We want a drone that finds its way by sound, the way a bat does: a quadcopter that calls forward, listens with two ears and maps what's around it. It's for our own experiments and we'll build it ourselves, about two a year. It has to fly a set route, know its position, process the echoes on board and send us a forward picture. The sonar parts are already chosen: an emitter 12.5 mm across and 9.5 mm long, and two microphones 7.7 mm across and 13 mm long. We'll try other ear shapes later, so an ear must be replaceable on its own. We also have a shelf of 6S packs (22.2 V, 6,000 mAh, 50 x 155 x 55 mm, 825 g), and it should run on one of those. Swapping a pack mustn't need tools.

Targets: 4.2 kg ready to fly, with 15 minutes in the air without payload. It should also lift 2.27 kg of other people's instruments, up to 75 mm tall, carried underneath and clear of the ground. Nothing may reach beyond a 1.15 m circle, blades included, or it won't go through our doors and into the van. We fly in dry weather only.

Students will land it badly. Plan for 3 g touchdowns with the payload on, and for handling knocks of 30 N on whatever sticks out, or 10 N on an ear. Things will break, so I'd like parts we can replace one at a time with ordinary hand tools. Try to keep parts and outside work to about $3,500 an aircraft. At two a year there's no money for tooling. How you make it and who you buy from is up to you.

---

## What the loads come to

Adding up the parts gives about 4.7 kg, so I size for that and not for the 4.2 kg target.

- Hover: 4.7 × 9.81 / 4 = 11.5 N a rotor. With payload: 6.97 × 9.81 / 4 = 17.1 N.
- Landing: 6.97 kg at 3 g is 205 N. I use 250 N, as 145 N on the frame and 105 N on the battery box, so 125 N a skid.
- Knocks: 30 N on nose, position receiver, aerials and motors, 10 N on an ear.

## Four rotors inside 1.15 m

| Choice | Taken | Alternative | Why it loses |
|---|---|---|---|
| Rotors | four | six | two more motors, propellers, controllers and booms add 2 × 382 g |
| Propeller | 375 mm | 300 mm | the same thrust takes 375/300 = 1.25 times the power |
| | | 450 mm | equally clear of the centre plates, it spans 1,175 mm |
| Booms, legs, skids | carbon tube 22 x 20 | aluminium, same size | about 420 g against 240 g |
| Centre plates | 3 mm phenolic laminate | carbon laminate | stiffer, so it could be thinner and lighter, but dearer sheet for parts that students will break |
| Sonar head | front of the battery box | top deck | there it sits close to the propellers' plane; on the box it is about 270 mm below |

Motors sit 325 mm from the centre, so the blades span 650 + 375 = 1,025 mm. In plan the head hangs between the front discs; an ear passes the nearer disc by only about 6 mm.

## Lift and current

Each propeller sits directly on a 350 rpm/V outrunner, without gearing. At 0.25 N m for 10.3 N, hover takes 0.28 N m, flight with payload 0.42 and full thrust (24 N) 0.58. The motor is rated at 0.5 N m and peaks at 0.6. Its constant is 0.027 N m/A, so the peak is 22 A, and the 55 A controllers are limited to that. Thrust lifts the shaft against a clip under the lower of two 625 bearings, which stand several times full thrust.

Hover draws about 23 A: 4 × 0.28 N m × 408 rad/s = 457 W at the shafts, at about 90%. That efficiency isn't shown: 10.4 A through the 0.26 ohm of motor and pack could lose up to 28 W beside each 114 W, which means 80% and 26 A, and more mass to shed. All four motors at their limit draw 88 A, close to the 90 A of the XT90 plugs.

## One clamp for booms, legs and camera

Booms and legs are drilled only for leads; split clamps hold them by friction. One milled half, 38 mm wide and 5 mm thick, grips booms, legs, camera and aerials. An aircraft takes 54 halves, 16 of them with an extra thread in the crown. That makes a milling fixture worth having, but an extrusion die would never pay at 108 a year.

Each boom sits in clamps 55 and 95 mm from the centre. Full thrust loads the outer one with 24 × 270 / 40 = 162 N. The tube (I = 3,645 mm⁴) sees 24 × 227.5 × 11 / 3,645 = 16 MPa, and the motor rises 24 × 230² × 270 / (3 × 70,000 × 3,645) = 0.45 mm.

## Legs that meet the frame in laminate

The legs splay 21° to skids 373 mm apart. At the lower hip clamp a level landing gives 125 N × 99 mm = 12.4 N m, or 37 MPa in the tube. If one end of the skid takes it all, 113 mm off the leg, another 13.2 N m acts across that and the stress is about 55 MPa. Two cheeks carry each leg into the frame. They bear up against the upper plate's edge and press down on an aluminium bracket with 125 × 103 / 38.5 = 335 N. The upper plate therefore takes about 460 N at each side, and its edges are the first laminate to test.

The upper hip screws run into square nuts in the cheeks. These bear on the laminate's edge, so the screws get only 0.25 N m.

## Box, casings and head

Two casings under the lower plate hold two controllers each. Putting controllers at the boom tips would hang 101 g beside every motor and lengthen the supply leads. The battery box hooks under the casings: it lifts over 3 mm beads, drops behind them, and two screws lock it. The pack slides in from the tail under a hood and is strapped down, so the door only closes the opening.

The head slides down over a T-rail on the box's front. A 30 N side knock at the snout, 91 mm out, bends the rail's 5 x 46 mm neck to 30 × 91 × 6 / (46 × 5²) = 14 MPa. The ears plug in on pegs with O-rings. Microphones and emitter are pushed in against crush ribs. Their leads part at small plugs just behind them, with 40 mm of slack in the box's nose, so that the plugs can be drawn out.

## Making two a year

| Pieces | Material | Process | What it asks of the shape |
|---|---|---|---|
| Centre, motor and damper plates, hip cheeks | phenolic laminate | routed | flat, with rounded inner corners |
| Mast | phenolic laminate | sawn tube, drilled | straight |
| Clamps, leg brackets | aluminium 6061-T6 | milled, anodised | plain profiles, straight holes |
| Tee cheeks, camera plate | aluminium 5052-H32 | laser cut | flat, 2 mm |
| Box, door, casings, head, ears | ABS | filament printed | 0.3 mm play at joints |
| Boom caps, mast foot and head | PA12 | powder printed | closed sockets allowed |
| Boards | FR4 | etched, assembled | four holes for standoffs |

Bought: tubes, motors, propellers, controllers, autopilot, computer, radio, camera, position receiver, cell alarm, rubber parts and fasteners.

## Keeping power and signals apart

The pack plugs in just inside the door, and that plug is the isolator. Its leads pass the power module and the box's roof, the red one also an 80 A fuse, to a board between the plates, which feeds the controllers. Such a fuse carries a tenth over its rating for hours, and at 88 A the pack is empty in four minutes, so only a short circuit opens it. Phase wires run inside the booms. The autopilot has its own 5.3 V supply; a separate 5 V converter feeds computer, camera and sonar and stands by for the autopilot. The receiver and its compass sit on a mast 133 mm above the deck, away from the heavy currents. The mast head's steel bolt lies about 17 mm under them, so the compass is calibrated with it in place, and again after any repair there. The three steel screws that reach 5 mm into the receiver must become brass ones.

## Building and repairing it

1. Power board and legs go on the lower plate.
2. Booms and camera go into their clamps; the upper plate closes them.
3. Motors, then casings, then deck electronics and mast.
4. Box, head, pack and door; propellers last, with the pack unplugged.

A broken boom slides out with its motor after loosening its root clamps and parting its phase wires behind the cap; the tip clamps then come apart. The box comes off after two screws and its power, autopilot and sonar plugs.

## Against the brief

| Target | Verdict |
|---|---|
| 4.2 kg | missed: about 4.7 kg. The solid prints are the first place to save, then the 404 g of controllers; the centre plates stay 3 mm, as the legs load the upper one's edges. A new list of masses must show that this is enough |
| 15 min | missed: with 0.8 A for the electronics' 15 W, 6 Ah / 23.8 A is 15.1 min to an empty pack, 12.1 min with a fifth left. The aircraft must shed 0.65 kg, and whatever the other changes add: 23 × (4.05 / 4.7)^1.5 + 0.8 = 19.2 A, or 15 min with nothing to spare, so the hover current must be measured before the masses are fixed |
| 2.27 kg payload | thrust is there on paper, 17.1 of 24 N; to be tested. That is 1.4 to 1 where about 2 is usual, so stronger motors and supply must be worked out, at a cost in mass. Even at 4.05 + 2.27 = 6.32 kg, twice the hover thrust is 31 N a rotor and takes 88 × (31 / 24)^1.5 = 129 A, which the shelf packs must be shown to give |
| 75 mm payload height | met: about 99 mm under the strap's overlap when standing. In a hard landing the rubber feet can give up to 10 mm and the grommets round the skids 5 mm, which leaves 99 − 15 = 84 mm. Legs 15 mm shorter would bend the hip less, but leave only 70 mm |
| 1.15 m circle | met: 1,025 mm |
| 3 g landing | to be tested, first at the upper plate's side edges and at the tee cheeks' rings round the skids. Before release both must be worked out for a landing on one end of a skid: it adds up to 125 × 113 / 36 = 392 N at one hip cheek, and pulls one ring, 2.5 x 2 mm in section, down with 125 × 95 / 36 = 330 N. If they fail, the edge needs a doubler and the ring more width |
| Knocks | to be tested, first at the head's rail. On a motor, 30 N bends the boom to 30 × 227.5 × 11 / 3,645 = 21 MPa |
| Pack swap without tools | met: door, strap and plug work by hand, as long as the payload leaves the strap free under the box, 58 to 78 mm aft of the centre |
| Replaceable ear | met: the ear pulls off by hand, its lead parts behind the peg, and a thin rod pushes the microphone out for the next ear. The three-pole plug, 3.8 x 2.5 mm, is 4.6 mm across its corners, so the peg's bore is 5 mm; 4 mm would stop it |
| Given pack and sonar parts | met: the pack's lane is 52 mm wide for 50, the emitter's bore 12.8 mm for 12.5 and the microphones' 8 mm for 7.7. Which plug the shelf packs have must be asked; the inlet takes an XT90 |
| Set route, position, echoes on board, forward picture | to be tested. The camera feeds the computer, and a radio that carries video is wired to both computer and autopilot; on the autopilot alone it would send no picture |
| Dry weather | met; open vents and motors rule out rain |
| Hand tools, single parts | mostly met: frame and carrier are screwed, clamped or hooked, the mast is bolted at both ends, so that it and its head can be replaced singly, and emitter and microphones are pushed in and plugged. Missed for the fuse, which is soldered and must be bolted. Plugs and sockets are soldered too, and a new box needs its inserts set with a hot iron, so power boards, leads with their plugs, and boxes with their inserts are kept as ready-made spares |
| $3,500 | not costed: a priced list of parts and outside work is needed before release. Served by phenolic plates, one clamp profile, stock tube and no tooling |

Other trade-offs: the controllers have no fuses of their own, as one that opens in flight drops the aircraft. Their current limit spares the supply leads an overload, but a bench test must show that the main fuse clears a short circuit in one. One weak cell hardly shows in the pack's voltage, so a cell alarm is taped to each pack and plugged into its balance lead before a flight. It only buzzes: out of earshot the pack has no guard beyond the main fuse and the autopilot's reading of voltage and current. That fuse must sit at the pack's inlet, as the leads ahead of it are unguarded. Only 6 mm are free there before the power module, and the fuse is 41 mm long, so fuse, module and leads have to be laid out anew, together with the stronger supply. Losing one rotor loses the aircraft, so the autopilot fences its route in, over ground kept clear of people.

The model that follows still lacks four changes, and its release waits for them: the mass to be shed, a bolted main fuse at the inlet, brass screws under the compass, and stronger motors with their supply.

design.py (build123d, millimetres) builds the pieces and their assembly, and ends with product, the parts list, where each made piece names the folder of its shop programs. Its other words: bodies: what moves as one, the first standing still; joins: how the copies of a body hold; joints: a tree, each at 0 in the pose drawn; holds_by: the pair that keeps a setting, or hand, or load; stops: copies that meet at the end of a range; followers: pushed along until they touch; cables: drawn only; order: each copy with the way it comes from, and how far; show: about six seconds of the product at work; comes_out: pulls right out; limbs: a latch, tab or flap that bends as part of its piece; carries: the load of its use; yearly: how many are made in a year; spec: the ratings, loads, sizes and flows of such a product; drives: what moves each axis; tools: tool points with their payload; balances: it walks, flies, swims or balances. Part 1 of 3:

FILE: design.py
"""Bat-inspired research quadcopter. The nose points to -y, the aircraft's left side to +x."""
from functools import cache
from math import atan, cos, degrees, hypot, radians, sin, sqrt, tan

from build123d import *


# ---------------------------------------------------------------- sizes
ARM = 325
BOOM_Z = 314
BOOM_ANGLES = (-45, -135, 135, 45)  # front left, front right, rear right, rear left
TUBE_D, TUBE_WALL = 22, 1
PLATE_T = 2
FRAME_T = 3
M3_CLEAR, M25_CLEAR = 3.2, 2.7
CLAMP_W, CLAMP_H, CLAMP_T = 38, 34, 5
CLAMP_GAP = 0.5  # the split stays open on the smallest stock tube
CLAMP_WAIST = (16.2, 4, 11.5)  # from the middle, from and to above the split
BOLT_PITCH = 30
FACE_HOLES = (18, 22)
ROOT_CLAMPS = (55, 95)
MOUNT_PITCH = 60
TIP_CLAMPS = (ARM - MOUNT_PITCH / 2, ARM + MOUNT_PITCH / 2)
BOOM_START, BOOM_END = 50, TIP_CLAMPS[1] + CLAMP_T / 2
BOOM_RING_AT = 121
LEAD_AT, LEAD_HOLE = 16, 10  # the phase wires pass from motor to boom
LOWER_TOP, UPPER_BOTTOM = BOOM_Z - CLAMP_H / 2, BOOM_Z + CLAMP_H / 2
LOWER_BOTTOM, DECK, MOTOR_Z = LOWER_TOP - FRAME_T, UPPER_BOTTOM + FRAME_T, UPPER_BOTTOM + PLATE_T
PLATE_WAIST, PLATE_HORN = 84, (90, 62)
HORN_SLOT_AT, HORN_SLOT = (43.5, 79.5), (13, 4)
PILLAR_AT = (78, 43)
END_PLATE = (29, 33)
WASHER_T = 0.5

# Landing gear; stations are measured up the leg from the skid's axis
SKID_X, SKID_L, FOOT_D, FOOT_L = 186.4, 276, 42, 50
SKID_Z = FOOT_D / 2
LEG_SPLAY = 21
LEG_START, LEG_END = 22, 321
TEE_CLAMPS, HIP_CLAMPS = (27, 48), (280, 317)
GROMMET_D, GROMMET_W, GROMMET_GROOVE = 38, 13, 32
RUBBER_BORE = TUBE_D - 1
BRACKET_X, BRACKET_W, BRACKET_TOP = 42, 12, 10  # leg bracket
BRACKET_BOLTS, BRACKET_SCREWS = (2.5, (-12, 6)), (-2.5, 10)
BRACKET_WINDOW = (28, 12)
HIP_SCREW_XS = (57, 76)
HIP_NUT_DROP, HIP_NUT_SLOT, SQUARE_NUT = 4, (7.6, 2.6), (5.5, 5.5, 1.8)  # the hip screws' square nuts lie in T-slots of the cheeks
PANEL = (128, 42, 7)
PANEL_AT, PANEL_ROW, COAX_AT = 151, 15, 12

# Printed carrier
PLAY = 0.3
BOX_W, BOX_L, BOX_H, BOX_R, BOX_Z = 86, 232, 98, 4, 102
BOX_WALL, BOX_FLOOR, BOX_FRONT = 2, 2, 3.5  # sides, floor and roof, front wall
BOX_RIM, DOOR_FRAME = 4.5, 10  # the sides are thicker round the vents and at the door
VENT_PITCH, VENT_ROWS, VENT_R = 48, (29, 66), 11
SLOT_X, SLOT_Z, SLOT = 29, 40, (11, 40)
LEAD_HOLE_D = 23
PAYLOAD_HOLES, PAYLOAD_INSERT = (70, 90), (5, 6)  # four M4 inserts under the box take the payload
DOOR_T, DOOR_TONGUE, DOOR_GRIP = 5.5, 2, 1.8  # door
DOOR_W, DOOR_H = BOX_W - 2 * BOX_RIM - 2 * PLAY, BOX_H - BOX_FLOOR
DETENT = 0.6  # depth by which the door's and the head's catches engage
DOOR_ARM, DOOR_BUMP_DROP, DOOR_FLANK = (3, 36), 8, 55  # two spring arms hold the door shut with 8 N, at a strain of 0.45%
CASING_W, CASING_L, CASING_H, CASING_WALL, CASING_END, CASING_FLOOR = 98, 62, 71, 6, 5, 3
CASING_Z = LOWER_BOTTOM - CASING_H
CASING_YS = (-72, 72)
BAY_W, BAY_Y = 20, 15
WINDOW_COLUMNS, WINDOW_ROWS, WINDOW_H = ((-32, 19), (0, 23), (32, 19)), (17, 53), 23
CASING_SCREWS = (-32, 0, 32)
CLINCH_HOLE = 4.2  # press-in nuts
HANDLE_YS, HANDLE_T, HANDLE_GAP, HANDLE_SPAN = (-19, 23), 6, 12, 70
BEAD_D, BEAD_CATCH = 11, 3  # the box is lifted over the beads and drops behind them
HANDLE_TOP, TOE_TOP = CASING_Z - BEAD_CATCH - 2 * PLAY, BOX_Z + BOX_H + HANDLE_GAP
STEM_T, TOE_T = 4.5, 5
LOCK_XS, LOCK_Z, LOCK_LUG = (-20, 20), 214, (10, 11)  # two screws lock the box to its last hook
LOCK_Y = CASING_YS[1] + HANDLE_YS[1] + HANDLE_T / 2 + PLAY
LOCK_INSERT = (4, 4)
RAIL_W, RAIL_NECK, RAIL_T, RAIL_Z = 10, 5, 3, (22, 68)  # the head hooks over this rail
RAIL_RIB_X, RAIL_CRUSH = 4, 0.04  # crush ribs take up the head's play
LEAF, LEAF_BARB_Z = (8, 1.6), 7  # a leaf under the rail holds the head down with 11 N, at a strain of 0.7%
HEAD_Z = 116
# y, half width, height above and depth below the head's axis
SKULL = ((-8, 7, 11, 6), (-12, 11, 15, 8), (-17, 19, 22, 11), (-26, 26, 29, 14), (-37, 29, 33, 15), (-45, 28, 32, 15))
BROW = ((-44, 26.5, 30, 14), (-49, 25, 28, 13), (-53, 23, 25, 12))
SNOUT = ((-52, 21.5, 23.5, 11), (-63, 21, 22, 11), (-74, 18, 19, 10), (-84, 13, 13, 9), (-91, 7, 7, 6))
JAW = ((3, 19, 5, 12), (-10, 20, 5, 14), (-24, 18.5, 5, 13.5), (-36, 14.5, 4, 11), (-45, 8.5, 3, 7), (-48, 3, 2, 3))
JAW_AT, JAW_OPEN, PALATE = (0, -45, -2), 27, -4
EYE_AT, EYE_R = (20, -50, 13), 6
EAR_AT, EAR_LEAN, EAR_L, EAR_R, EAR_WALL, EAR_RIB = (30, -37, 37), 27, 39, 15, 2, 4
PEG_D, PEG_Y, PEG_TOP, PEG_END = 12, 6.5, -15, -33
EAR_RING, RING_GROOVE, RING_AT = (9.5, 1.5), (9.6, 2), PEG_END + 2.8  # an O-ring, squeezed 20%, gives the peg its friction
MOUTH_AT, MOUTH_FALL, MOUTH_TURN = -20, 4, 35  # an ear's socket opens on the skull, which falls outward and aft there
LEAD_IN, LEAD_IN_ANGLE = 2, 20  # all round that mouth, for the O-ring (ISO 3601-2)
EMITTER, MICROPHONE = (12.5, 9.5), (7.7, 13)
SEAT_RIB = 0.6  # radius of the three crush ribs that hold each of them in its seat
TUNNEL_D = 5

# Drives and electronics
MOTOR_D, MOTOR_H, MOTOR_PCD, SHAFT_D = 57, 44, 25, 5
STATOR_D, STATOR_Z, STATOR_H, POST_D, TEETH, POLES = 47.8, 14, 16, 19, 12, 14
AIR_GAP, MAGNET_T, TOOTH_W = 0.4, 1.8, 4.4
BEARING, BEARING_ZS = (16, 5), (3, 27)  # 625 ZZ
BELL_Z = (11.5, 32)
PROP_D, HUB_D, HUB_H, HUB_SCREWS, PROP_TURN = 375, 21, 15, 13, 3
# radius, chord, pitch angle, thickness
BLADE = ((8, 11, 42, 5), (20, 16, 39, 4.8), (40, 26, 35, 4.6), (62, 36, 29, 4.4), (86, 41, 23, 4.2), (120, 38, 17, 3.6), (155, 28, 13, 2.6), (PROP_D / 2, 18, 11, 1.4))
ESC, ESC_LEDGE = (82, 18, 48), 10
ESC_Y = BAY_Y + (BAY_W - ESC[1]) / 2  # against its bay's outer wall
PAD, PAD_FITTED, ESC_PAD_Z = (10, 16, 5), 3.7, 35  # foam pads wedge the controllers and the pack's nose
BAY_POST_X, BAY_POST = 17, (PAD[0], 2 * (ESC_Y - PAD_FITTED) - ESC[1])  # two posts part the bays and carry the pads
BATTERY, BATTERY_Y, PACK_PLAY = (50, 155, 55), 5, 1
ALARM, ALARM_Y = (40, 25, 11), 40  # the cell alarm lies on the pack, ahead of the strap
STRAP_W, STRAP_T, STRAP_Y = 20, 1.5, 68  # the strap runs across the pack's tail and under the floor
RUNNER_H, PACK_LEAD_X = 1.5, 14
PACK_Z = BOX_FLOOR + RUNNER_H
PACK_FRONT, PACK_REAR = BATTERY_Y - BATTERY[1] / 2, BATTERY_Y + BATTERY[1] / 2
GUIDE_H, RUNNER_W, HOOD_L, HOOD_GAP = 8, 7, 18, 26  # the pack slides along two guides and under a hood
PAD_X = 18
INLET_Y, INLET_Z, INLET_SCREWS, BULKHEAD = 69, 189.5, 32, (3, 18.5)  # the pack plugs in just inside the door
MODULE, MODULE_Y = (30, 26, 16), 34  # power module
BOARD_T = 1.6
POWER_BOARD, POWER_HOLES, POWER_POST = (32, 88), (22, 64), 15
POWER_Z = LOWER_TOP + POWER_POST
XT30_AT, SIGNAL_AT, LOOM_AT = (6.5, 21), (6.5, 12.5), (8, 40)  # sockets of the power board
PLUG_GRIP = 0.05
XT90_PINS, XT30_PINS = (11, 6), (5, 1.8)  # pitch and hole of the XT90 and XT30 sockets
XT90, XT90_PLUG, XT90_MOUTH, XT90_FLANGE = (21, 10.4, 20), (21, 10.4, 16), (18.6, 8, 10), (40, 15, 2)
INLET_MOUTH = 4  # how far the inlet stands out of its bulkhead
FUSE, MAIN_LEAD_D = (12, 8, 41), 5  # a MIDI fuse is soldered between the red lead and the link plug
LINK_Z = POWER_Z - XT90[2] - XT90_PLUG[2]
FUSE_Z = LINK_Z - FUSE[2]
SONAR_BOARD, STACK_Y, STACK_HOLES, LOW_POST, HIGH_POST = (76, 36), 64, (68, 18), 6, 15
SONAR_Z = DECK + LOW_POST
SONAR_SOCKETS = {"right ear": -25, "link": 0, "emitter": 15, "left ear": 25}
RADIO, RADIO_Z = (76, 28, 18), SONAR_Z + BOARD_T + HIGH_POST
PILOT, PILOT_Y, PILOT_HOLES, PILOT_FEET, CUBE = (98, 48, 21), 7, (68, 30), 2, (41, 28)
DAMPER_X, DAMPER_YS, DAMPER_H, DAMPER_NECK = 48, (-12, 42), 13, 6  # the autopilot has 5 mm or more to sway
PILOT_Z = DECK + DAMPER_H + PLATE_T + PILOT_FEET
COMPUTER, COMPUTER_Y = (90, 48, 21), -50
COMPUTER_POSTS = ((-30, -20), (30, -20), (-38, 20), (38, 20), (-10, -20), (10, -20))  # the first four take screws
CASE_GRIP = 12  # under the screw heads of computer and radio
CAMERA_Y, CAMERA_L, LENS_AT = -79, 18, 15
RECEIVER, RECEIVER_Y = (40, 24, 10), 68
SWITCH_AT = (26, -80)
MAST_AT, MAST_LEAN, MAST_D, MAST_START, MAST_L = (-81, 10), 20, 20, 15, 118
MAST_SCREW_R, MAST_FLANGE, MAST_LUG = 20, 4.5, 34
MAST_BOLTS_AT, MAST_HOLE_AT = (22, 118), 34  # up the mast; cross bolts in foot and head set the compass's heading
MAST_GRIP, MAST_COLLAR = 28, 25
PUCK_D, PUCK_H, PUCK_RISE, PUCK_SCREW_R = 80, 13, 133, 21

UP = (Align.CENTER, Align.CENTER, Align.MIN)
DOWN = (Align.CENTER, Align.CENTER, Align.MAX)
CUT = Mode.SUBTRACT


def grid(dx, dy, y=0):
    return [(sx * dx / 2, y + sy * dy / 2) for sy in (-1, 1) for sx in (-1, 1)]


def polar(r, angle, across=0):
    a = radians(angle)
    return (r * cos(a) - across * sin(a), r * sin(a) + across * cos(a))


def leg_point(station, out=0):
    """x and z of a point on the left leg."""
    x, z = polar(station, 90 + LEG_SPLAY, -out)
    return (SKID_X + x, SKID_Z + z)


def turned(profile, mode=Mode.ADD):
    """Revolves (radius, z) corners about Z."""
    with BuildSketch(mode=Mode.PRIVATE) as outline:
        Polygon(*profile, align=None)
    return revolve(Plane.XZ * outline.sketch, Axis.Z, mode=mode)


# ---------------------------------------------------------------- frame
ROOT_BOLTS = [polar(r, a, s * BOLT_PITCH / 2) for a in BOOM_ANGLES for r in ROOT_CLAMPS for s in (-1, 1)]
CAMERA_BOLTS = [(s * BOLT_PITCH / 2, CAMERA_Y) for s in (-1, 1)]
PILLARS = grid(2 * PILLAR_AT[0], 2 * PILLAR_AT[1])
BRACKET_HOLES = grid(2 * (BRACKET_X + BRACKET_SCREWS[0]), 2 * BRACKET_SCREWS[1])
HIP_HOLES = [p for x in HIP_SCREW_XS for p in grid(2 * x, CLAMP_H + PLATE_T)]
DAMPERS = [(s * DAMPER_X, y) for y in DAMPER_YS for s in (-1, 1)]
CASING_HOLES = [(x, y) for y in CASING_YS for x in CASING_SCREWS]
DECK_POSTS = [(x, COMPUTER_Y + y) for x, y in COMPUTER_POSTS] + grid(*STACK_HOLES, STACK_Y)
MAST_SCREWS = [polar(MAST_SCREW_R, a) for a in (60, 180, 300)]
MAST_HOLES = [(MAST_AT[0] + x, MAST_AT[1] + y) for x, y in MAST_SCREWS]
MOTOR_HOLES = [polar(MOTOR_PCD / 2, a) for a in (45, 135, 225, 315)]
PUCK_HOLES = [polar(PUCK_SCREW_R, a) for a in (0, 120, 240)]
LOOP_R, LOOP_HOLE, PHASE_D, PHASE_PITCH = 34, 14, 2.8, 3  # the phase wires rise into the booms here
LOOP_HOLES = [polar(LOOP_R + 1, a) for a in BOOM_ANGLES]


@cache
def centre_outline():
    """A square with a waist in each side and two horns over each boom."""
    hx, hy = PLATE_HORN
    quarter = [(PLATE_WAIST, -34), (PLATE_WAIST, 34), (hx, 50), (hx, hy + 2), (hx - 8, hy + 2), (hy + 2, hx - 8), (hy + 2, hx), (50, hx)]
    with BuildSketch() as outline:
        Polygon(*[polar(x, a, y) for a in (0, 90, 180, 270) for x, y in quarter], align=None)
        fillet(outline.vertices(), 3)
        with Locations(*grid(2 * HORN_SLOT_AT[0], 2 * HORN_SLOT_AT[1])):
            SlotOverall(*HORN_SLOT, mode=CUT)
        with Locations(*ROOT_BOLTS, *CAMERA_BOLTS, *PILLARS):
            Circle(M3_CLEAR / 2, mode=CUT)
        with Locations(*grid(44, 0)[:2]):
            RectangleRounded(9, 12, 3, mode=CUT)  # sonar leads
    return outline.sketch


def make_lower_plate():
    outline = centre_outline()
    with BuildPart() as plate:
        with BuildSketch():
            add(outline)
            with Locations(*grid(2 * PLATE_WAIST, 0)[:2]):
                RectangleRounded(54, CLAMP_H + 2 * PLATE_T + 1, 2, mode=CUT)  # the legs pass here
            RectangleRounded(28, 54, 3, mode=CUT)  # plugs of the power board
            with Locations(*LOOP_HOLES):
                Circle(LOOP_HOLE / 2, mode=CUT)  # phase wires
            with Locations(*grid(30, 122)):
                SlotOverall(16, 5, mode=CUT)
            with PolarLocations(sum(ROOT_CLAMPS) / 2, 4, start_angle=45):
                RectangleRounded(22, 14, 5, mode=CUT)  # under the booms
            with Locations(*grid(*POWER_HOLES), *BRACKET_HOLES):
                Circle(M3_CLEAR / 2, mode=CUT)
            with Locations(*CASING_HOLES):
                Circle(CLINCH_HOLE / 2, mode=CUT)
        extrude(amount=FRAME_T)
    return plate.part


def make_upper_plate():
    outline = centre_outline()
    with BuildPart() as plate:
        with BuildSketch() as face:
            add(outline)
            with Locations(MAST_AT):
                Polygon((0, MAST_LUG), (-MAST_SCREW_R - 6, 9), (-MAST_SCREW_R - 6, -9), (0, -MAST_LUG), align=None)  # lug under the mast
            fillet(face.vertices(Select.LAST), 6)
            with Locations((0, LOOM_AT[1])):
                SlotOverall(50, 8, mode=CUT)  # autopilot and aerial leads
            with Locations((0, -46)):
                RectangleRounded(26, 20, 4, mode=CUT)  # computer leads
            Circle(13, mode=CUT)
            with Locations((68, -7), (68, 9)):
                RectangleRounded(14, 9, 3, mode=CUT)
            with Locations(*DAMPERS):
                Circle(DAMPER_NECK / 2, mode=CUT)
            with Locations(*HIP_HOLES):
                Circle(M3_CLEAR / 2, mode=CUT)
            with Locations(*DECK_POSTS, *MAST_HOLES):
                Circle(CLINCH_HOLE / 2, mode=CUT)
        extrude(amount=FRAME_T)
    return plate.part


def make_motor_plate():
    """X runs along the boom. One lies above and one below each boom's tip."""
    with BuildPart() as plate:
        with BuildSketch() as face:
            Rectangle(MOUNT_PITCH + CLAMP_T + 2, CLAMP_W)
            Polygon((-14, -19), (-9, -23), (9, -23), (14, -19), (14, 19), (9, 23), (-9, 23), (-14, 19), align=None)
            fillet(face.vertices(), 2)
            Circle(5, mode=CUT)
            with PolarLocations(MOTOR_PCD / 2, 4, start_angle=45):
                SlotOverall(8, M3_CLEAR, mode=CUT)
            with Locations((-LEAD_AT, 0), (LEAD_AT, 0)):
                SlotOverall(LEAD_HOLE, 5, rotation=90, mode=CUT)
            with Locations((0, -14), (0, 14)):
                SlotOverall(9, M3_CLEAR, rotation=90, mode=CUT)
            with GridLocations(MOUNT_PITCH, BOLT_PITCH / 2, 2, 3):
                Circle(M3_CLEAR / 2, mode=CUT)
        extrude(amount=PLATE_T)
    return plate.part


def make_damper_plate():
    """Origin under the autopilot's middle; an arm reaches out to each damper."""
    front, rear = (y - PILOT_Y for y in DAMPER_YS)
    x, arm, end, side = DAMPER_X, 7, PILOT[0] / 2, PILOT[1] / 2 - 2
    half = [(x - 20, -side), (x - arm - 4, front - arm), (x + arm, front - arm), (x + arm, front + arm), (end, 0), (end, 14), (x + arm, rear - 5), (x + arm, rear + arm), (x - arm, rear + arm), (x - 15, side)]
    with BuildPart() as plate:
        with BuildSketch() as face:
            Polygon(*half, *[(-u, v) for u, v in reversed(half)], align=None)
            fillet(face.vertices(), 6)
            RectangleRounded(56, 24, 6, mode=CUT)
            with Locations(*[(u, v - PILOT_Y) for u, v in DAMPERS]):
                Circle(DAMPER_NECK / 2, mode=CUT)
            with Locations(*grid(*PILOT_HOLES)):
                Circle(M25_CLEAR / 2, mode=CUT)
        extrude(amount=PLATE_T)
    return plate.part


@cache
def clamp_outline():
    waist_x, waist_low, waist_high = CLAMP_WAIST
    with BuildSketch() as outline:
        with Locations((0, CLAMP_GAP / 2)):
            Rectangle(CLAMP_W, (CLAMP_H - CLAMP_GAP) / 2, align=(Align.CENTER, Align.MIN))
        Circle(TUBE_D / 2, mode=CUT)
        with Locations(*[(s * (waist_x + 6), (waist_low + waist_high) / 2) for s in (-1, 1)]):
            RectangleRounded(12, waist_high - waist_low, 1.7, mode=CUT)
        fillet(outline.vertices().filter_by(lambda v: abs(v.X) > CLAMP_W / 2 - 0.01), 0.8)
    return outline.sketch


@cache
def make_tube_clamp():
    """Half of a split clamp; the tube runs along Z.

    Its bolts are drawn up in turn to 0.6 N m above their nuts' running torque. That torque sets the squeeze: the halves don't meet.
    """
    outline = clamp_outline()
    with BuildPart() as clamp:
        extrude(outline, CLAMP_T / 2, both=True)
        with Locations(Plane.ZX):
            with Locations((0, -BOLT_PITCH / 2), (0, BOLT_PITCH / 2)):
                Cylinder(M3_CLEAR / 2, CLAMP_H, mode=CUT)
        with Locations(*grid(*FACE_HOLES)[2:]):
            Cylinder(2.5 / 2, CLAMP_T, mode=CUT)  # M2.5
    return clamp.part


def make_tee_clamp():
    """The middle screw of a tee cheek or motor plate goes into its crown."""
    blank = make_tube_clamp()
    with BuildPart() as clamp:
        add(blank)
        with Locations(Plane.ZX):
            Cylinder(3 / 2, CLAMP_H, mode=CUT)  # M3
    return clamp.part


def tube(d, length, hole_d=0, hole_at=0):
    """A tube along Z with a cable hole in its +Y wall."""
    with BuildPart() as piece:
        with BuildSketch():
            Circle(d / 2)
            Circle(d / 2 - TUBE_WALL, mode=CUT)
        extrude(amount=length)
        if hole_d:
            with Locations(Location((0, 0, hole_at), (-90, 0, 0))):
                Cylinder(hole_d / 2, d, align=UP, mode=CUT)
    return piece.part


def make_boom():
    return tube(TUBE_D, BOOM_END - BOOM_START, LEAD_HOLE, ARM - LEAD_AT - BOOM_START)


def make_leg():
    return tube(TUBE_D, LEG_END - LEG_START, 4, PANEL_AT + COAX_AT - LEG_START)


def make_skid():
    return tube(TUBE_D, SKID_L)


# Diameter, place, and through one wall or both: the cross bolts and the GNSS lead
MAST_DRILLS = (*[(M3_CLEAR, z - MAST_START, True) for z in MAST_BOLTS_AT], (7, MAST_HOLE_AT - MAST_START, False))


def make_mast():
    blank = tube(MAST_D, MAST_L)
    with BuildPart() as mast:
        add(blank)
        for d, z, through in MAST_DRILLS:
            with Locations(Location((0, 0, z), (-90, 0, 0))):
                Cylinder(d / 2, 2 * MAST_D, align=Align.CENTER if through else UP, mode=CUT)
    return mast.part


def make_boom_cap():
    with BuildPart() as cap:
        with BuildSketch():
            RectangleRounded(*END_PLATE, 2.5)
            with Locations(*grid(*FACE_HOLES)):
                Circle(1.45, mode=CUT)
            with Locations((0, -END_PLATE[1] / 2)):
                Rectangle(6, 10, mode=CUT)
        extrude(amount=PLATE_T)
        Cylinder(9.5, PLATE_T + 2, align=UP)
        fillet(cap.edges().group_by(Axis.Z)[-1], 1.4)
        Cylinder(6, PLATE_T + 3.5, align=UP)
        fillet(cap.edges().group_by(Axis.Z)[-1], 1.2)
    return cap.part


def make_camera_plate():
    with BuildPart() as plate:
        with BuildSketch():
            RectangleRounded(*END_PLATE, 1)
            Circle(TUBE_D / 2 + 0.2, mode=CUT)
            with Locations(*grid(*FACE_HOLES)):
                Circle(M25_CLEAR / 2, mode=CUT)
        extrude(amount=PLATE_T)
    return plate.part


def make_tee_cheek():
    """The skid passes through the eye; Y runs up the leg."""
    low, high = TEE_CLAMPS
    with BuildPart() as cheek:
        with BuildSketch() as face:
            with BuildLine():
                eye = CenterArc((0, 0), CLAMP_W / 2 - 0.5, 180, 180)
                Polyline(eye @ 1, (CLAMP_W / 2, low - 5), (CLAMP_W / 2, high + 4.5), (-CLAMP_W / 2, high + 4.5), (-CLAMP_W / 2, low - 5), eye @ 0)
            make_face()
            fillet(face.vertices().group_by(Axis.Y)[-1], 3)
            Circle(GROMMET_GROOVE / 2, mode=CUT)
            with Locations((0, (low + high) / 2)):
                RectangleRounded(21, high - low - 8, 1.5, mode=CUT)
                with Locations(*grid(CLAMP_W + 5, 0)[:2]):
                    RectangleRounded(8, high - low - 8, 3, mode=CUT)  # waist
            with Locations(*[(s * BOLT_PITCH / 2, y) for s in (-1, 0, 1) for y in TEE_CLAMPS]):
                Circle(M3_CLEAR / 2, mode=CUT)
        extrude(amount=PLATE_T)
    return cheek.part


def make_hip_cheek():
    """Drawn in the aircraft's x and z, about the booms' level."""
    def flat(point):
        return (point[0], point[1] - BOOM_Z)

    low, high = HIP_CLAMPS
    half, inner = CLAMP_W / 2, BRACKET_X - BRACKET_W / 2
    knee = (LOWER_TOP - SKID_Z + half * sin(radians(LEG_SPLAY))) / cos(radians(LEG_SPLAY))
    with BuildPart() as cheek:
        with BuildSketch() as face:
            Polygon((inner, CLAMP_H / 2), (inner, -CLAMP_H / 2), flat(leg_point(knee, -half)), flat(leg_point(low - 5, -half)),
                    flat(leg_point(low - 5, half)), flat(leg_point(high + 4, half)), (PLATE_WAIST, CLAMP_H / 2), align=None)
            fillet(face.vertices(), 1.6)
            with Locations(*[(x, CLAMP_H / 2 - HIP_NUT_DROP - HIP_NUT_SLOT[1] / 2) for x in HIP_SCREW_XS]):
                SlotOverall(*HIP_NUT_SLOT, mode=CUT)
                with Locations((0, 3)):
                    SlotOverall(14, M3_CLEAR, rotation=90, mode=CUT)
            with Locations(flat(leg_point((low + high) / 2))):
                RectangleRounded(22, 22, 4, rotation=LEG_SPLAY, mode=CUT)
            with Locations(*[flat(leg_point(s, side * BOLT_PITCH / 2)) for s in HIP_CLAMPS for side in (-1, 1)],
                           *[(BRACKET_X + BRACKET_BOLTS[0], z) for z in BRACKET_BOLTS[1]]):
                Circle(M3_CLEAR / 2, mode=CUT)
        extrude(amount=PLATE_T)
    return cheek.part


@cache
def bracket_outline():
    with BuildSketch() as outline:
        with Locations((0, BRACKET_TOP)):
            RectangleRounded(CLAMP_H, CLAMP_H / 2 + BRACKET_TOP, 1, align=(Align.CENTER, Align.MAX))
        with Locations((0, sum(BRACKET_BOLTS[1]) / 2)):
            RectangleRounded(*BRACKET_WINDOW, 3, mode=CUT)
    return outline.sketch


def make_leg_bracket():
    """Block between the hip cheeks, on the lower plate; Y is up and Z points outboard"""
    outline = bracket_outline()
    with BuildPart() as bracket:
        extrude(outline, BRACKET_W / 2, both=True)
        with Locations(*[Location((0, y, BRACKET_BOLTS[0]), (0, 90, 0)) for y in BRACKET_BOLTS[1]]):
            Cylinder(M3_CLEAR / 2, CLAMP_H, mode=CUT)
        with Locations(*[Location((s * BRACKET_SCREWS[1], 0, BRACKET_SCREWS[0]), (90, 0, 0)) for s in (-1, 1)]):
            Cylinder(3 / 2, CLAMP_H, align=UP, mode=CUT)  # M3
    return bracket.part


MAST_TILT = Rot(0, MAST_LEAN, 0)
FOOT_PLAY, HEAD_PLAY, FOOT_SOCKET, HEAD_SOCKET, HEAD_COLLAR = 0.1, 0.1, 46, 31, 13
AFT = Rot(-90, 0, 0)  # turns Z to +Y


def make_mast_foot():
    """A slit socket, which the cross bolt draws onto the mast."""
    with BuildPart() as foot:
        with BuildSketch():
            Circle(14)
        with BuildSketch(Plane(MAST_TILT).offset(FOOT_SOCKET)):
            Circle(12)
        loft()
        with BuildSketch():
            Circle(16.5)
            with Locations(*MAST_SCREWS):
                Circle(5.5)
                Circle(M3_CLEAR / 2, mode=CUT)
        extrude(amount=MAST_FLANGE)
        with Locations(MAST_TILT * Pos(0, 0, MAST_BOLTS_AT[0]) * AFT):
            Cylinder(4, MAST_GRIP)
            Cylinder(M3_CLEAR / 2, MAST_GRIP, mode=CUT)
        with Locations(MAST_TILT * Pos(0, 0, MAST_START)):
            Cylinder((MAST_D + FOOT_PLAY) / 2, 40, align=UP, mode=CUT)
            Box(40, 1.2, 40, align=UP, mode=CUT)
        with Locations(MAST_TILT * Pos(0, 0, FOOT_SOCKET)):
            Cone(MAST_D / 2, MAST_D / 2 + 0.7, 0.7, align=DOWN, mode=CUT)
        with Locations(MAST_TILT * Pos(0, 0, MAST_HOLE_AT) * AFT):
            Cylinder(4.5, 20, align=UP, mode=CUT)  # GNSS lead
        with Locations((-HIP_SCREW_XS[1] - MAST_AT[0], (CLAMP_H + PLATE_T) / 2 - MAST_AT[1])):
            Cylinder(3.3, 3.6, align=UP, mode=CUT)  # room for a hip screw's head
    return foot.part


def make_mast_head():
    """Its top face, at z = 0, carries the GNSS puck. A cross bolt draws its slit socket onto the mast."""
    top = PUCK_RISE / cos(radians(MAST_LEAN))
    with BuildPart() as head:
        with BuildSketch(Plane.XY.offset(-3)):
            Circle(14.5)
        with BuildSketch(Plane(MAST_TILT).offset(HEAD_COLLAR - HEAD_SOCKET)):
            Circle(MAST_COLLAR / 2 - 0.5)
        loft()
        with Locations(MAST_TILT * Pos(0, 0, -HEAD_SOCKET)):
            Cylinder(MAST_COLLAR / 2, HEAD_COLLAR, align=UP)
        Cylinder(PUCK_SCREW_R + 4, 3, align=DOWN)
        with Locations(MAST_TILT * Pos(0, 0, MAST_BOLTS_AT[1] - top) * AFT):
            Cylinder(4, MAST_GRIP)
            Cylinder(M3_CLEAR / 2, MAST_GRIP, mode=CUT)
        with Locations(MAST_TILT * Pos(0, 0, MAST_START + MAST_L - top)):
            Cylinder((MAST_D + HEAD_PLAY) / 2, 30, align=DOWN, mode=CUT)
        with Locations(MAST_TILT * Pos(0, 0, -HEAD_SOCKET)):
            Cone(MAST_D / 2 + 0.7, MAST_D / 2, 0.7, align=UP, mode=CUT)
            Box(40, 1.2, 17, align=UP, mode=CUT)
        with Locations(MAST_TILT):
            Cylinder(6, 30, mode=CUT)  # GNSS lead, which passes beside the bolt
        with Locations(*PUCK_HOLES):
            Cylinder(1.45, 3, align=DOWN, mode=CUT)
    return head.part


# ---------------------------------------------------------------- printed carrier
def window(plane, width, height, depth, flare, corner=0):
    """Cuts a window into a wall from outside, with a bevelled mouth."""
    def outline(more):
        with BuildSketch(mode=Mode.PRIVATE) as opening:
            Rectangle(width + 2 * more, height + 2 * more)
            if corner:
                fillet(opening.vertices(), corner + more)
        return plane * opening.sketch

    extrude(outline(flare), -flare, taper=45, mode=CUT)
    extrude(outline(0), -depth, mode=CUT)


FROM_FRONT = (Align.CENTER, Align.MIN, Align.MIN)
VENTS = [((k - 1.5) * VENT_PITCH, z) for k in range(4) for z in VENT_ROWS]
HOOD_Y, HOOD_Z = PACK_FRONT - PAD_FITTED, PACK_Z + BATTERY[2] + PAD_FITTED  # the faces that carry the pack's pads


def make_battery_box():
    front, rear, roof = -BOX_L / 2, BOX_L / 2, BOX_H - BOX_FLOOR
    inside, opening, lane = BOX_W - 2 * BOX_WALL, BOX_W - 2 * BOX_RIM, BATTERY[0] + 2 * PACK_PLAY
    handle_top, handle_h = HANDLE_TOP - BOX_Z, HANDLE_TOP - TOE_TOP
    handles = [c + y for c in CASING_YS for y in HANDLE_YS]
    with BuildPart() as box:
        with BuildSketch(Plane.YZ) as side:
            with Locations((0, BOX_H / 2)):
                RectangleRounded(BOX_L, BOX_H, BOX_R)
            with Locations(*[(y, BOX_H) for y in handles]):
                Rectangle(HANDLE_T, handle_top - BOX_H, align=(Align.CENTER, Align.MIN))
            fillet(side.vertices().filter_by(lambda v: abs(v.Y - BOX_H) < 0.01 and abs(v.X) < rear - BOX_R - 1), 7)
            fillet(side.vertices().group_by(Axis.Y)[-1], 2.9)
        extrude(amount=BOX_W / 2, both=True)
        fillet([edge for face in box.faces().filter_by(Axis.X) for edge in face.edges()], 2.7)
        # under each handle; its round underside can't perch on the bead
        with BuildSketch(Plane.YZ):
            with Locations((0, BOX_H)):
                Rectangle(BOX_L, HANDLE_GAP + handle_h / 2, align=(Align.CENTER, Align.MIN))
            with Locations(*[(y, handle_top - handle_h / 2) for y in handles]):
                RectangleRounded(HANDLE_T, handle_h, 2.9, mode=CUT)
        extrude(amount=HANDLE_SPAN / 2, both=True, mode=CUT)
        # lugs that the lock screws draw against the last hook
        with Locations(*[(x, LOCK_Y - LOCK_LUG[1], BOX_H) for x in LOCK_XS]):
            Box(*LOCK_LUG, handle_top - BOX_H, align=FROM_FRONT)
        with Locations(*[Pos(x, LOCK_Y, LOCK_Z - BOX_Z) * AFT for x in LOCK_XS]):
            Cylinder(LOCK_INSERT[0] / 2, LOCK_INSERT[1] + 3, align=DOWN, mode=CUT)
        # the room inside
        with BuildSketch(Plane.XZ.offset(DOOR_FRAME - rear)):
            with Locations((0, BOX_H / 2)):
                RectangleRounded(inside, BOX_H - 2 * BOX_FLOOR, 1.5)
        extrude(amount=BOX_L - DOOR_FRAME - BOX_FRONT, mode=CUT)
        with Locations((0, rear - DOOR_FRAME, BOX_FLOOR)):
            Box(opening, DOOR_FRAME, BOX_H - 2 * BOX_FLOOR, align=FROM_FRONT, mode=CUT)
        # the door's slot and grooves, and the notches for its bumps
        with Locations((0, rear - DOOR_T - PLAY, BOX_FLOOR)):
            Box(opening, DOOR_FRAME, BOX_H, align=FROM_FRONT, mode=CUT)
            Box(opening + 2 * DOOR_GRIP, DOOR_TONGUE + 2 * PLAY, BOX_H, align=FROM_FRONT, mode=CUT)
        with BuildSketch(Plane.XZ.offset(DOOR_T + PLAY - rear)):
            for s in (-1, 1):
                Polygon(*[(s * x, BOX_FLOOR + z) for x, z in door_bump(0.1)][::s], align=None)
        extrude(amount=-DOOR_TONGUE - 2 * PLAY, mode=CUT)
        # runners and guides for the pack, with a flared mouth
        with Locations((0, HOOD_Y, BOX_FLOOR)):
            Box(lane + 2 * BOX_WALL, PACK_REAR + 8 - HOOD_Y, GUIDE_H, align=FROM_FRONT)
            Box(lane - 2 * RUNNER_W, BATTERY[1] + 20, GUIDE_H, align=FROM_FRONT, mode=CUT)
        with BuildSketch(Plane.XY.offset(PACK_Z)):
            guide = [(lane / 2, HOOD_Y), (lane / 2, PACK_REAR), (lane / 2 + 1.1, PACK_REAR + 8)]
            Polygon(*guide, *[(-x, y) for x, y in reversed(guide)], align=None)
        extrude(amount=GUIDE_H, mode=CUT)
        # slots for the strap, hard by the runners
        with Locations(*[(s * (BATTERY[0] / 2 + STRAP_T), STRAP_Y) for s in (-1, 1)]):
            Box(2 * STRAP_T, STRAP_W + 2, BOX_FLOOR + GUIDE_H, align=UP, mode=CUT)
        # two corner posts from floor to roof stop the pack's nose, and the hood between them holds it down
        with BuildSketch(Plane.XY.offset(BOX_FLOOR)):
            with Locations((0, HOOD_Y - BOX_WALL)):
                Rectangle(lane + 2 * BOX_WALL, HOOD_L + BOX_WALL, align=(Align.CENTER, Align.MIN))
                Rectangle(HOOD_GAP, 2 * BOX_WALL, align=(Align.CENTER, Align.MIN), mode=CUT)
            with Locations((0, HOOD_Y)):
                Rectangle(lane, HOOD_L, align=(Align.CENTER, Align.MIN), mode=CUT)
        extrude(amount=roof - BOX_FLOOR)
        with Locations((0, HOOD_Y, HOOD_Z)):
            Box(lane, HOOD_L, BOX_WALL, align=FROM_FRONT)
        # bulkhead for the power inlet
        with Locations((0, INLET_Y - BULKHEAD[0], roof - BULKHEAD[1])):
            Box(inside + 1, *BULKHEAD, align=FROM_FRONT)
            Box(XT90[0] + 2 * PLAY, BULKHEAD[0], BULKHEAD[1] - 2, align=FROM_FRONT, mode=CUT)
        with Locations(*[Pos(s * INLET_SCREWS / 2, INLET_Y, INLET_Z - BOX_Z) * AFT for s in (-1, 1)]):
            Cylinder(3.5, 10, align=DOWN)
            Cylinder(2.3 / 2, 9, align=DOWN, mode=CUT)  # pilots for 2.9 screws
        # bosses for the payload's inserts
        with Locations(*[(x, y, BOX_FLOOR) for x, y in grid(*PAYLOAD_HOLES)]):
            Box(inside - PAYLOAD_HOLES[0] + 1, 11, PAYLOAD_INSERT[1] + 3, align=UP)
        with Locations(*grid(*PAYLOAD_HOLES)):
            Cylinder(PAYLOAD_INSERT[0] / 2, PAYLOAD_INSERT[1] + 3, align=UP, mode=CUT)
        for x in (-inside / 2, opening / 2):
            with BuildSketch(Plane.YZ.offset(x)):
                with Locations(*VENTS):
                    RegularPolygon(VENT_R + 1.6, 6, rotation=30)
            extrude(amount=BOX_RIM - BOX_WALL)
        with BuildSketch(Plane.YZ.offset(BOX_W / 2)):
            with Locations(*VENTS):
                RegularPolygon(VENT_R, 6, rotation=30)
        vents = extrude(amount=-BOX_RIM, mode=CUT)
        mirror(vents, Plane.YZ, mode=CUT)
        window(Plane((SLOT_X, front, SLOT_Z), (1, 0, 0), (0, -1, 0)), *SLOT, BOX_FRONT, 2, 1.5)
        with Locations((0, 0, BOX_H)):
            CounterSinkHole(LEAD_HOLE_D / 2, LEAD_HOLE_D / 2 + 1, BOX_FLOOR + 1, 90)
        # the head's rail, with its crush ribs and its leaf
        with BuildSketch(Plane.XY.offset(RAIL_Z[0])):
            with Locations((0, front)):
                Rectangle(RAIL_NECK, 2 * RAIL_T, align=(Align.CENTER, Align.MAX))
            with Locations((0, front - RAIL_T)):
                Rectangle(RAIL_W, RAIL_T, align=(Align.CENTER, Align.MAX))
        extrude(amount=RAIL_Z[1] - RAIL_Z[0])
        chamfer(box.edges().filter_by(lambda e: e.center().Y < front - 0.1 and abs(e.center().Z - RAIL_Z[1]) < 0.01), 0.6)
        face, back, rib = front - 2 * RAIL_T, front - RAIL_T, PLAY + RAIL_CRUSH
        with BuildSketch(*[Plane.YZ.offset(s * RAIL_RIB_X) for s in (-1, 1)]):
            Polygon((back + rib, RAIL_Z[0]), (back + rib, RAIL_Z[1] - 6), (back, RAIL_Z[1] - 2), (face, RAIL_Z[1] - 2), (face - rib, RAIL_Z[1] - 6), (face - rib, RAIL_Z[0]), align=None)
        extrude(amount=0.45, both=True)
        with BuildSketch(Plane.YZ):
            tip, z = face - PLAY - DETENT, LEAF_BARB_Z
            Polygon((face + LEAF[1], z - 2), (face + LEAF[1], RAIL_Z[0]), (face, RAIL_Z[0]), (face, z + 4), (tip, z + 1.2), (tip, z + DETENT), (face, z), (face, z - 2), align=None)
        extrude(amount=LEAF[0] / 2, both=True)
    return box.part


def door_bump(more=0):
    """Corners of the bump on the door's spring arm: a lead-in of 45 degrees below, and a steeper flank above that holds."""
    edge, y, high = DOOR_W / 2 + DOOR_GRIP, DOOR_H - DOOR_BUMP_DROP, PLAY + DETENT + more
    return [(edge, y - 0.6 - high), (edge + high, y - 0.6), (edge + high, y + 0.6), (edge, y + 0.6 + high / tan(radians(DOOR_FLANK)))]


def make_door():
    """Lies flat: Y is up and Z points aft."""
    edge = DOOR_W / 2 + DOOR_GRIP
    with BuildPart() as door:
        Box(2 * edge, DOOR_H, DOOR_TONGUE, align=FROM_FRONT)
        chamfer(door.edges().filter_by(Axis.Z), 1.5)
        Box(DOOR_W, DOOR_H, DOOR_T, align=FROM_FRONT)
        fillet(door.edges().group_by(Axis.Z)[-1].sort_by(Axis.Y)[-1], 2.5)
        with BuildSketch(Plane.XY.offset(DOOR_T)):
            with Locations((0, DOOR_H / 2 - 1.5)):
                RectangleRounded(DOOR_W - 12, DOOR_H - 9, 4)  # sunk panel; a finger lifts the door by its upper edge
        extrude(amount=DOOR_TONGUE - DOOR_T, mode=CUT)
        with BuildSketch():
            for s in (-1, 1):
                Polygon(*[(s * x, y) for x, y in door_bump()][::s], align=None)
        extrude(amount=DOOR_TONGUE)
        with BuildSketch():
            with Locations(*grid(2 * (edge - DOOR_ARM[0] - 0.8), 0, DOOR_H)[:2]):
                SlotOverall(2 * DOOR_ARM[1], 1.6, rotation=90)  # frees the spring arms
        extrude(amount=DOOR_T, mode=CUT)
    return door.part


def make_esc_casing():
    toe_top, handle_axis = TOE_TOP - CASING_Z, HANDLE_TOP - CASING_Z - HANDLE_T / 2
    bead_z = toe_top + BEAD_CATCH - BEAD_D / 2
    bead_reach = sqrt(BEAD_CATCH * (BEAD_D - BEAD_CATCH))
    gusset = (HANDLE_T / 2 + 0.2) * sqrt(2)
    flare, bay_l, bar_z = 4, CASING_W - 2 * CASING_END, WINDOW_ROWS[1] + WINDOW_H / 2
    nut_x, nut_y = polar(ROOT_CLAMPS[0], 45, BOLT_PITCH / 2)
    reliefs = grid(2 * nut_x, 2 * (CASING_YS[1] - nut_y)) + grid(BOLT_PITCH, 2 * (CASING_YS[0] - CAMERA_Y))
    with BuildPart() as casing:
        Box(CASING_W, CASING_L, CASING_H, align=UP)
        fillet(casing.edges(), 3)
        with Locations((0, -BAY_Y, CASING_FLOOR), (0, BAY_Y, CASING_FLOOR)):
            Box(bay_l, BAY_W, CASING_H, align=UP, mode=CUT)
        with Locations((0, 0, CASING_FLOOR)):
            Box(bay_l, 2 * BAY_Y, bar_z - CASING_FLOOR, align=UP, mode=CUT)
            with Locations((-BAY_POST_X, 0), (BAY_POST_X, 0)):
                Box(*BAY_POST, bar_z - CASING_FLOOR, align=UP)
        for side in (-1, 1):
            for x, width in WINDOW_COLUMNS:
                for z in WINDOW_ROWS:
                    window(Plane((x, side * CASING_L / 2, z), (1, 0, 0), (0, side, 0)), width, WINDOW_H, CASING_WALL + 1, flare)
            for y in (-BAY_Y, BAY_Y):
                window(Plane((side * CASING_W / 2, y, 35), (0, 1, 0), (side, 0, 0)), 13, 38, CASING_END + 1, 2.5)
        with Locations(*[(x, y, CASING_H) for x, y in reliefs]):
            Cylinder(3.8, 7, align=DOWN, mode=CUT)  # reliefs for the frame's nuts
        with Locations(*[(x, 0, 0) for x in CASING_SCREWS]):
            Cylinder(1.8, CASING_H, align=UP, mode=CUT)  # screws into the lower plate
            Cylinder(3.2, WINDOW_ROWS[1], align=UP, mode=CUT)  # way for screw and key
        # two hooks: a stem, a toe under the box's handle, a bead before it, and a gusset over it, so that it rises only as it moves forward
        with BuildSketch(Plane.YZ):
            for y in HANDLE_YS:
                stem, bead, sole = y + HANDLE_T / 2 + PLAY, y - HANDLE_T / 2 - PLAY - bead_reach, toe_top - TOE_T
                Polygon((stem, 3), (stem, 0), (y + gusset + handle_axis, 0), (stem, handle_axis + gusset - stem + y), (stem, toe_top), (bead, toe_top), (bead, sole),
                        (stem + STEM_T - 2.5, sole), (stem + STEM_T, sole + 2.5), (stem + STEM_T, 3), align=None)
                with Locations((bead, bead_z)):
                    Circle(BEAD_D / 2)
        extrude(amount=HANDLE_SPAN / 2 - PLAY, both=True)
        # ways for the box's lugs and their screws
        with Locations(*[(x, LOCK_Y - CASING_YS[1], 0) for x in LOCK_XS]):
            Box(LOCK_LUG[0] + 2 * PLAY, 2 * BEAD_D, 2 * BEAD_D, align=(Align.CENTER, Align.MAX, Align.MAX), mode=CUT)
            with Locations(Pos(0, 0, LOCK_Z - CASING_Z) * AFT):
                Cylinder(1.8, STEM_T, align=UP, mode=CUT)
    return casing.part


def flesh(rows, grow=0):
    """A smooth body along Y through egg-shaped sections."""
    sections = []
    for y, half, above, below in rows:
        ring = [((half + grow) * sin(radians(a)), y, -((below if cos(radians(a)) > 0 else above) + grow) * cos(radians(a))) for a in range(0, 360, 15)]
        sections.append(Wire([Edge.make_spline([Vector(p) for p in ring], periodic=True, parameters=list(range(len(ring) + 1)))]))
    return Solid.make_loft(sections)


def ear_seat(side):
    """Origin at the middle of the ear's rim, Z toward its tip."""
    return Pos(side * EAR_AT[0], EAR_AT[1], EAR_AT[2]) * Rot(0, side * EAR_LEAN, 0)


def ring_lead_in(side):
    """A funnel on the axis of an ear's socket, slanted like its mouth."""
    throat = ear_seat(side) * Pos(0, PEG_Y, MOUTH_AT - LEAD_IN) * Rot(0, 0, side * MOUTH_TURN)
    with BuildPart() as funnel:
        for rise in (-LEAD_IN, 2 * LEAD_IN):
            r = PEG_D / 2 + rise * tan(radians(LEAD_IN_ANGLE))
            with BuildSketch(throat * Pos(0, 0, rise) * Rot(0, side * degrees(atan(MOUTH_FALL / r)), 0)):
                Ellipse(hypot(r, MOUTH_FALL), r)
        loft()
    return funnel.part


def tunnel_ends(side):
    """From under the microphone to the box's front slot."""
    return (ear_seat(side) * Pos(0, PEG_Y, PEG_END - 9.5)).position, Vector(SLOT_X - 2 + 2 * side, 0, 17 + 3 * side)


THROAT = Pos(0, -53, -5) * Rot(90 + JAW_OPEN / 2, 0, 0)  # the emitter's face; Z looks out of the mouth
EMITTER_TUNNEL = ((THROAT * Pos(0, 0, -EMITTER[1] - 3)).position, Vector(SLOT_X - 2, 0, 9))

def make_head():
    """Origin on the box's front wall."""
    skull, brow, snout = flesh(SKULL), flesh(BROW), flesh(SNOUT)
    chin, tongue = flesh(JAW), flesh([(y * 0.9 - 0.5, w - 2.5, 2, d - 2.5) for y, w, _, d in JAW[:-1]] + [(-45, 2, 1, 1.5)])
    rail_top = BOX_Z + RAIL_Z[1] - HEAD_Z
    lead_ins = [ring_lead_in(s) for s in (-1, 1)]
    with BuildPart() as jaw:
        add(chin)
        split(bisect_by=Plane.XY.offset(-0.5), keep=Keep.BOTTOM)
        add(tongue, mode=CUT)
    with BuildPart() as muzzle:
        add(snout)
        leaf = ((0, 17), (-5, 11), (-12.5, 7), (-9, -3), (9, -3), (12.5, 7), (5, 11))
        tip = ((0, 10), (-3, 8), (-7, 5.5), (-5, -2), (5, -2), (7, 5.5), (3, 8))
        for y, corners in ((83, leaf), (94, tip)):
            with BuildSketch(Plane.XZ.offset(y)):
                Polygon(*corners, align=None)
        loft(ruled=True)
        with BuildSketch(Plane.XZ.offset(94)):
            with Locations((-3, 3), (3, 3)):
                RegularPolygon(2.2, 5, rotation=90)  # nostrils
        extrude(amount=-2.5, mode=CUT)
        split(bisect_by=Plane.XY.offset(PALATE), keep=Keep.TOP)
    with BuildPart() as head:
        with Locations((0, -PLAY, -10)):
            Box(18, 9.5, rail_top + 18, align=(Align.CENTER, Align.MAX, Align.MIN))  # bracket
        fillet([e for e in head.edges() if e.center().Y < -1 and e.center().Z > -9], 3.5)
        add(skull)
        add(brow)
        add(muzzle.part)
        with Locations(Pos(*JAW_AT) * Rot(JAW_OPEN, 0, 0)):
            add(jaw.part)
        with Locations(*[Pos(s * EYE_AT[0], *EYE_AT[1:]) * Rot(0, -s * 35, 0) * Rot(0, 0, 90 + s * 90) for s in (-1, 1)]):
            with Locations((2, 0, 0)):
                Sphere(EYE_R + 1.2)  # the lid round the eye
            Sphere(EYE_R)
        # slot for the box's rail
        with BuildSketch(Plane.XY.offset(rail_top)):
            Rectangle(RAIL_NECK + 2 * PLAY, 2 * RAIL_T, align=(Align.CENTER, Align.MAX))
            with Locations((0, PLAY - RAIL_T)):
                Rectangle(RAIL_W + 2 * PLAY, RAIL_T + 2 * PLAY, align=(Align.CENTER, Align.MAX))
        extrude(amount=-80, mode=CUT)
        with Locations((0, -2 * RAIL_T, BOX_Z + LEAF_BARB_Z + 0.1 - HEAD_Z)):
            Box(LEAF[0] + 2 * PLAY, 2 * (PLAY + DETENT + 0.2), 4, align=UP, mode=CUT)  # notch for the leaf's barb
        # seats and wire tunnels
        with Locations(THROAT * Pos(0, 0, -EMITTER[1])):
            Cylinder((EMITTER[0] + PLAY) / 2, 50, align=UP, mode=CUT)
            Cylinder(4.5, 6, align=DOWN, mode=CUT)
            with PolarLocations(EMITTER[0] / 2 + SEAT_RIB - RAIL_CRUSH, 3, start_angle=90):
                Cylinder(SEAT_RIB, 6, align=UP)
        with Locations(*[ear_seat(s) * Pos(0, PEG_Y, PEG_END - PLAY) for s in (-1, 1)]):
            Cylinder(PEG_D / 2, 25, align=UP, mode=CUT)
            Cylinder(4.5, 12, align=DOWN, mode=CUT)
        add(lead_ins, mode=CUT)
        for start, end in (tunnel_ends(-1), tunnel_ends(1), EMITTER_TUNNEL):
            with Locations(Plane(start, z_dir=end - start)):
                Cylinder(TUNNEL_D / 2, (end - start).length, align=UP, mode=CUT)
    return head.part


@cache
def make_left_ear():
    def bore(z):
        return (EAR_R - EAR_WALL) * sqrt(1 - (z / (EAR_L - EAR_WALL)) ** 2)

    floor = PEG_TOP - 4
    creases = [(bore(z), z) for z in range(floor, EAR_L - 4, EAR_RIB)]
    skull = flesh(SKULL, PLAY).moved(ear_seat(1).inverse())
    with BuildPart() as ear:
        with BuildSketch(Plane.XZ):
            Ellipse(EAR_R, EAR_L)
            with BuildLine():
                for low, high in zip(creases, creases[1:]):
                    SagittaArc(low, high, 0.45)  # ribs
                Polyline(creases[-1], (0, EAR_L - EAR_WALL - 0.5), (0, floor), creases[0])
            make_face(mode=CUT)
            split(bisect_by=Plane.YZ)
        revolve(axis=Axis.Z, revolution_arc=180)
        with BuildSketch(Plane.XZ):
            Polygon((-12.5, -20), (-2, -20), (-3.5, -11), (-8, -2), (-10.5, -9), (-13.5, -10), align=None)  # tragus
        extrude(amount=-2)
        add(skull, mode=CUT)
        split(bisect_by=Plane.XY.offset(floor - 4), keep=Keep.TOP)
        with Locations((0, PEG_Y, PEG_TOP)):
            Cylinder((PEG_D - PLAY) / 2, PEG_TOP - PEG_END, align=DOWN, rotation=(0, 0, 90))
            Cylinder((MICROPHONE[0] + PLAY) / 2, MICROPHONE[1], align=DOWN, mode=CUT)
            Cylinder(2.5, 20, align=DOWN, mode=CUT)  # the microphone's plug passes here
        with Locations((0, PEG_Y, PEG_TOP - MICROPHONE[1])):
            with PolarLocations(MICROPHONE[0] / 2 + SEAT_RIB - RAIL_CRUSH, 3):
                Cylinder(SEAT_RIB, MICROPHONE[1] - 2, align=UP)
        chamfer(ear.edges().group_by(Axis.Z)[0].sort_by(SortBy.LENGTH)[-1], 0.6)
        with BuildSketch(Plane.XY.offset(RING_AT)):
            with Locations((0, PEG_Y)):
                Circle(PEG_D / 2)
                Circle(RING_GROOVE[0] / 2, mode=CUT)
        extrude(amount=RING_GROOVE[1] / 2, both=True, mode=CUT)
    return ear.part


def make_right_ear():
    left = make_left_ear()
    with BuildPart() as ear:
        add(left)
        mirror(about=Plane.YZ, mode=Mode.REPLACE)
    return ear.part


# ---------------------------------------------------------------- circuit boards
def board(size, holes, pins=()):
    with BuildPart() as blank:
        with BuildSketch():
            RectangleRounded(*size, 2)
            with Locations(*grid(*holes)):
                Circle(M3_CLEAR / 2, mode=CUT)
            for (x, y), pitch, d in pins:
                with Locations((x - pitch / 2, y), (x + pitch / 2, y)):
                    Circle(d / 2, mode=CUT)
        extrude(amount=BOARD_T)
    return blank.part


def make_power_board():
    return board(POWER_BOARD, POWER_HOLES, [((0, 0), *XT90_PINS), *[(p, *XT30_PINS) for p in grid(2 * XT30_AT[0], 2 * XT30_AT[1])]])


def make_sonar_board():
    return board(SONAR_BOARD, STACK_HOLES)


# ---------------------------------------------------------------- bought: motor and propeller
def make_motor_base():
    r, seat = MOTOR_D / 2, BEARING[0] / 2
    low, high = BEARING_ZS
    with BuildPart() as base:
        turned([(seat, 0), (20, 0), (24, 3.5), (r, 3.5), (r, 11), (r - 2.5, 11), (r - 2.5, 6), (16, 6), (16, 8), (11, 8), (11, STATOR_Z), (POST_D / 2, STATOR_Z),
                (POST_D / 2, high + BEARING[1]), (seat, high + BEARING[1]), (seat, high), (seat - 1, high), (seat - 1, low + BEARING[1]), (seat, low + BEARING[1])])
        with BuildSketch(Plane.XY.offset(5.5)):
            Circle(r + 1)
            Circle(r - 4, mode=CUT)
            with PolarLocations(r, 4):
                Rectangle(12, 12, mode=CUT)
        extrude(amount=3.5, mode=CUT)  # four cooling slots
        with Locations(*MOTOR_HOLES):
            Cylinder(3 / 2, 7, align=UP, mode=CUT)  # M3
    return base.part


def make_lead_sleeve():
    """Guards the phase wires at the edges of motor plate and boom."""
    with BuildPart() as sleeve:
        with BuildSketch():
            with Locations((-LEAD_AT, 0)):
                SlotCenterToCenter(2 * PHASE_PITCH, PHASE_D + 0.9, rotation=90)
                SlotCenterToCenter(2 * PHASE_PITCH, PHASE_D, rotation=90, mode=CUT)
        extrude(amount=-9.5)
    return sleeve.part


def make_stator():
    with BuildPart() as stator:
        with BuildSketch(Plane.XY.offset(STATOR_Z)):
            Circle(STATOR_D / 2)
            Circle(STATOR_D / 2 - 1.6, mode=CUT)
            with PolarLocations(STATOR_D / 2, TEETH, start_angle=180 / TEETH):
                Rectangle(6, 2, mode=CUT)
            with PolarLocations(17, TEETH):
                Rectangle(12, TOOTH_W)
            Circle(12.5)
            Circle(POST_D / 2, mode=CUT)
        extrude(amount=STATOR_H)
    return stator.part


def make_winding():
    middle = STATOR_Z + STATOR_H / 2
    with BuildPart() as coil:
        for r, width in ((13, 6.2), (21.6, 9.6)):
            with BuildSketch(Plane.YZ.offset(r)):
                with Locations((0, middle)):
                    RectangleRounded(width, STATOR_H + 6, 2.5)
        loft()
        with Locations((17, 0, middle)):
            Box(12, TOOTH_W, STATOR_H, mode=CUT)
    with BuildPart() as winding:
        with PolarLocations(0, TEETH):
            add(coil.part)
        turned([(12, STATOR_Z - 3.5), (15, STATOR_Z - 3.5), (15, STATOR_Z - 1.5), (12, STATOR_Z - 1.5)])  # phase links
    return winding.part


MAGNET_R = STATOR_D / 2 + AIR_GAP


def make_magnets():
    with BuildPart() as magnets:
        with BuildSketch(Plane.XY.offset(STATOR_Z - 1)):
            Circle(MAGNET_R + MAGNET_T)
            Circle(MAGNET_R, mode=CUT)
            with PolarLocations(MAGNET_R, POLES):
                Rectangle(2 * MAGNET_T - 1, 2, mode=CUT)
        extrude(amount=STATOR_H + 2)
    return magnets.part


def make_bell():
    bore, r, (low, high) = MAGNET_R + MAGNET_T, MOTOR_D / 2, BELL_Z
    with BuildPart() as bell:
        turned([(bore, low), (r - 0.4, low), (r - 0.4, low + 3.5), (r, low + 3.5), (r, high), (bore, high)])
        with Locations((0, 0, low)):
            with PolarLocations(r, POLES):
                Box(1.6, 1, 3, align=UP, mode=CUT)  # ticks round the skirt
    return bell.part


def make_bell_cap():
    r, z = MOTOR_D / 2, BELL_Z[1]
    with BuildPart() as cap:
        turned([(SHAFT_D / 2, z), (4, z), (4, z + 2), (10, z + 2), (12, z + 7), (22, z + 7), (r - 3, z + 4), (r - 3, z), (r, z), (r, z + 6.5),
                (r - 1, z + 8), (24, z + 10), (23, MOTOR_H - 0.6), (21.5, MOTOR_H), (SHAFT_D / 2, MOTOR_H)])
        with Locations(*[(s * HUB_SCREWS / 2, 0, MOTOR_H) for s in (-1, 1)]):
            Hole(3 / 2, 8)  # M3
        with Locations((-13, 0, MOTOR_H), (13, 0, MOTOR_H)):
            Hole(1.5, 6)
    return cap.part


def make_motor_shaft():
    r, z = SHAFT_D / 2, BEARING_ZS[0]
    with BuildPart() as shaft:
        turned([(0, 0.8), (r, 0.8), (r, z - 0.75), (2, z - 0.75), (2, z), (r, z), (r, MOTOR_H + 9.5), (r - 0.5, MOTOR_H + 10), (0, MOTOR_H + 10)])
    return shaft.part


def ring(bore, outside, height):
    with BuildPart() as piece:
        Cylinder(outside / 2, height, align=UP)
        Cylinder(bore / 2, height, align=UP, mode=CUT)
    return piece.part


def make_shaft_clip():
    with BuildPart() as clip:
        with BuildSketch():
            Circle(4.5)
            Circle(2, mode=CUT)
            Rectangle(5, 3.3, align=(Align.MIN, Align.CENTER), mode=CUT)
        extrude(amount=-0.7)
    return clip.part


def propeller(hand):
    """hand 1 turns anticlockwise seen from above."""
    foil = [(-0.5, 0), (-0.2, 0.36), (0.15, 0.62), (0.4, 0.45), (0.5, 0), (0.4, -0.3), (0.15, -0.38), (-0.2, -0.25), (-0.5, -0.12)]
    with BuildPart() as blade:
        for r, chord, pitch, thick in BLADE:
            points = [polar(u * chord, pitch, v * thick) for u, v in foil]
            with BuildSketch(Plane.YZ.offset(r)):
                with BuildLine():
                    skin = Spline(*[(hand * y, HUB_H / 2 + 0.5 + z) for y, z in points])
                    Line(skin @ 1, skin @ 0)
                make_face()
        loft()
    with BuildPart() as prop:
        Cylinder(HUB_D / 2, HUB_H, align=UP, rotation=(0, 0, 90))
        with PolarLocations(0, 2):
            add(blade.part)
        Cylinder(SHAFT_D / 2 + 0.02, HUB_H, align=UP, mode=CUT)
        with Locations(*[(s * HUB_SCREWS / 2, 0, HUB_H) for s in (-1, 1)]):
            CounterBoreHole(M3_CLEAR / 2, 2.9, 3.5, HUB_H)
    return prop.part
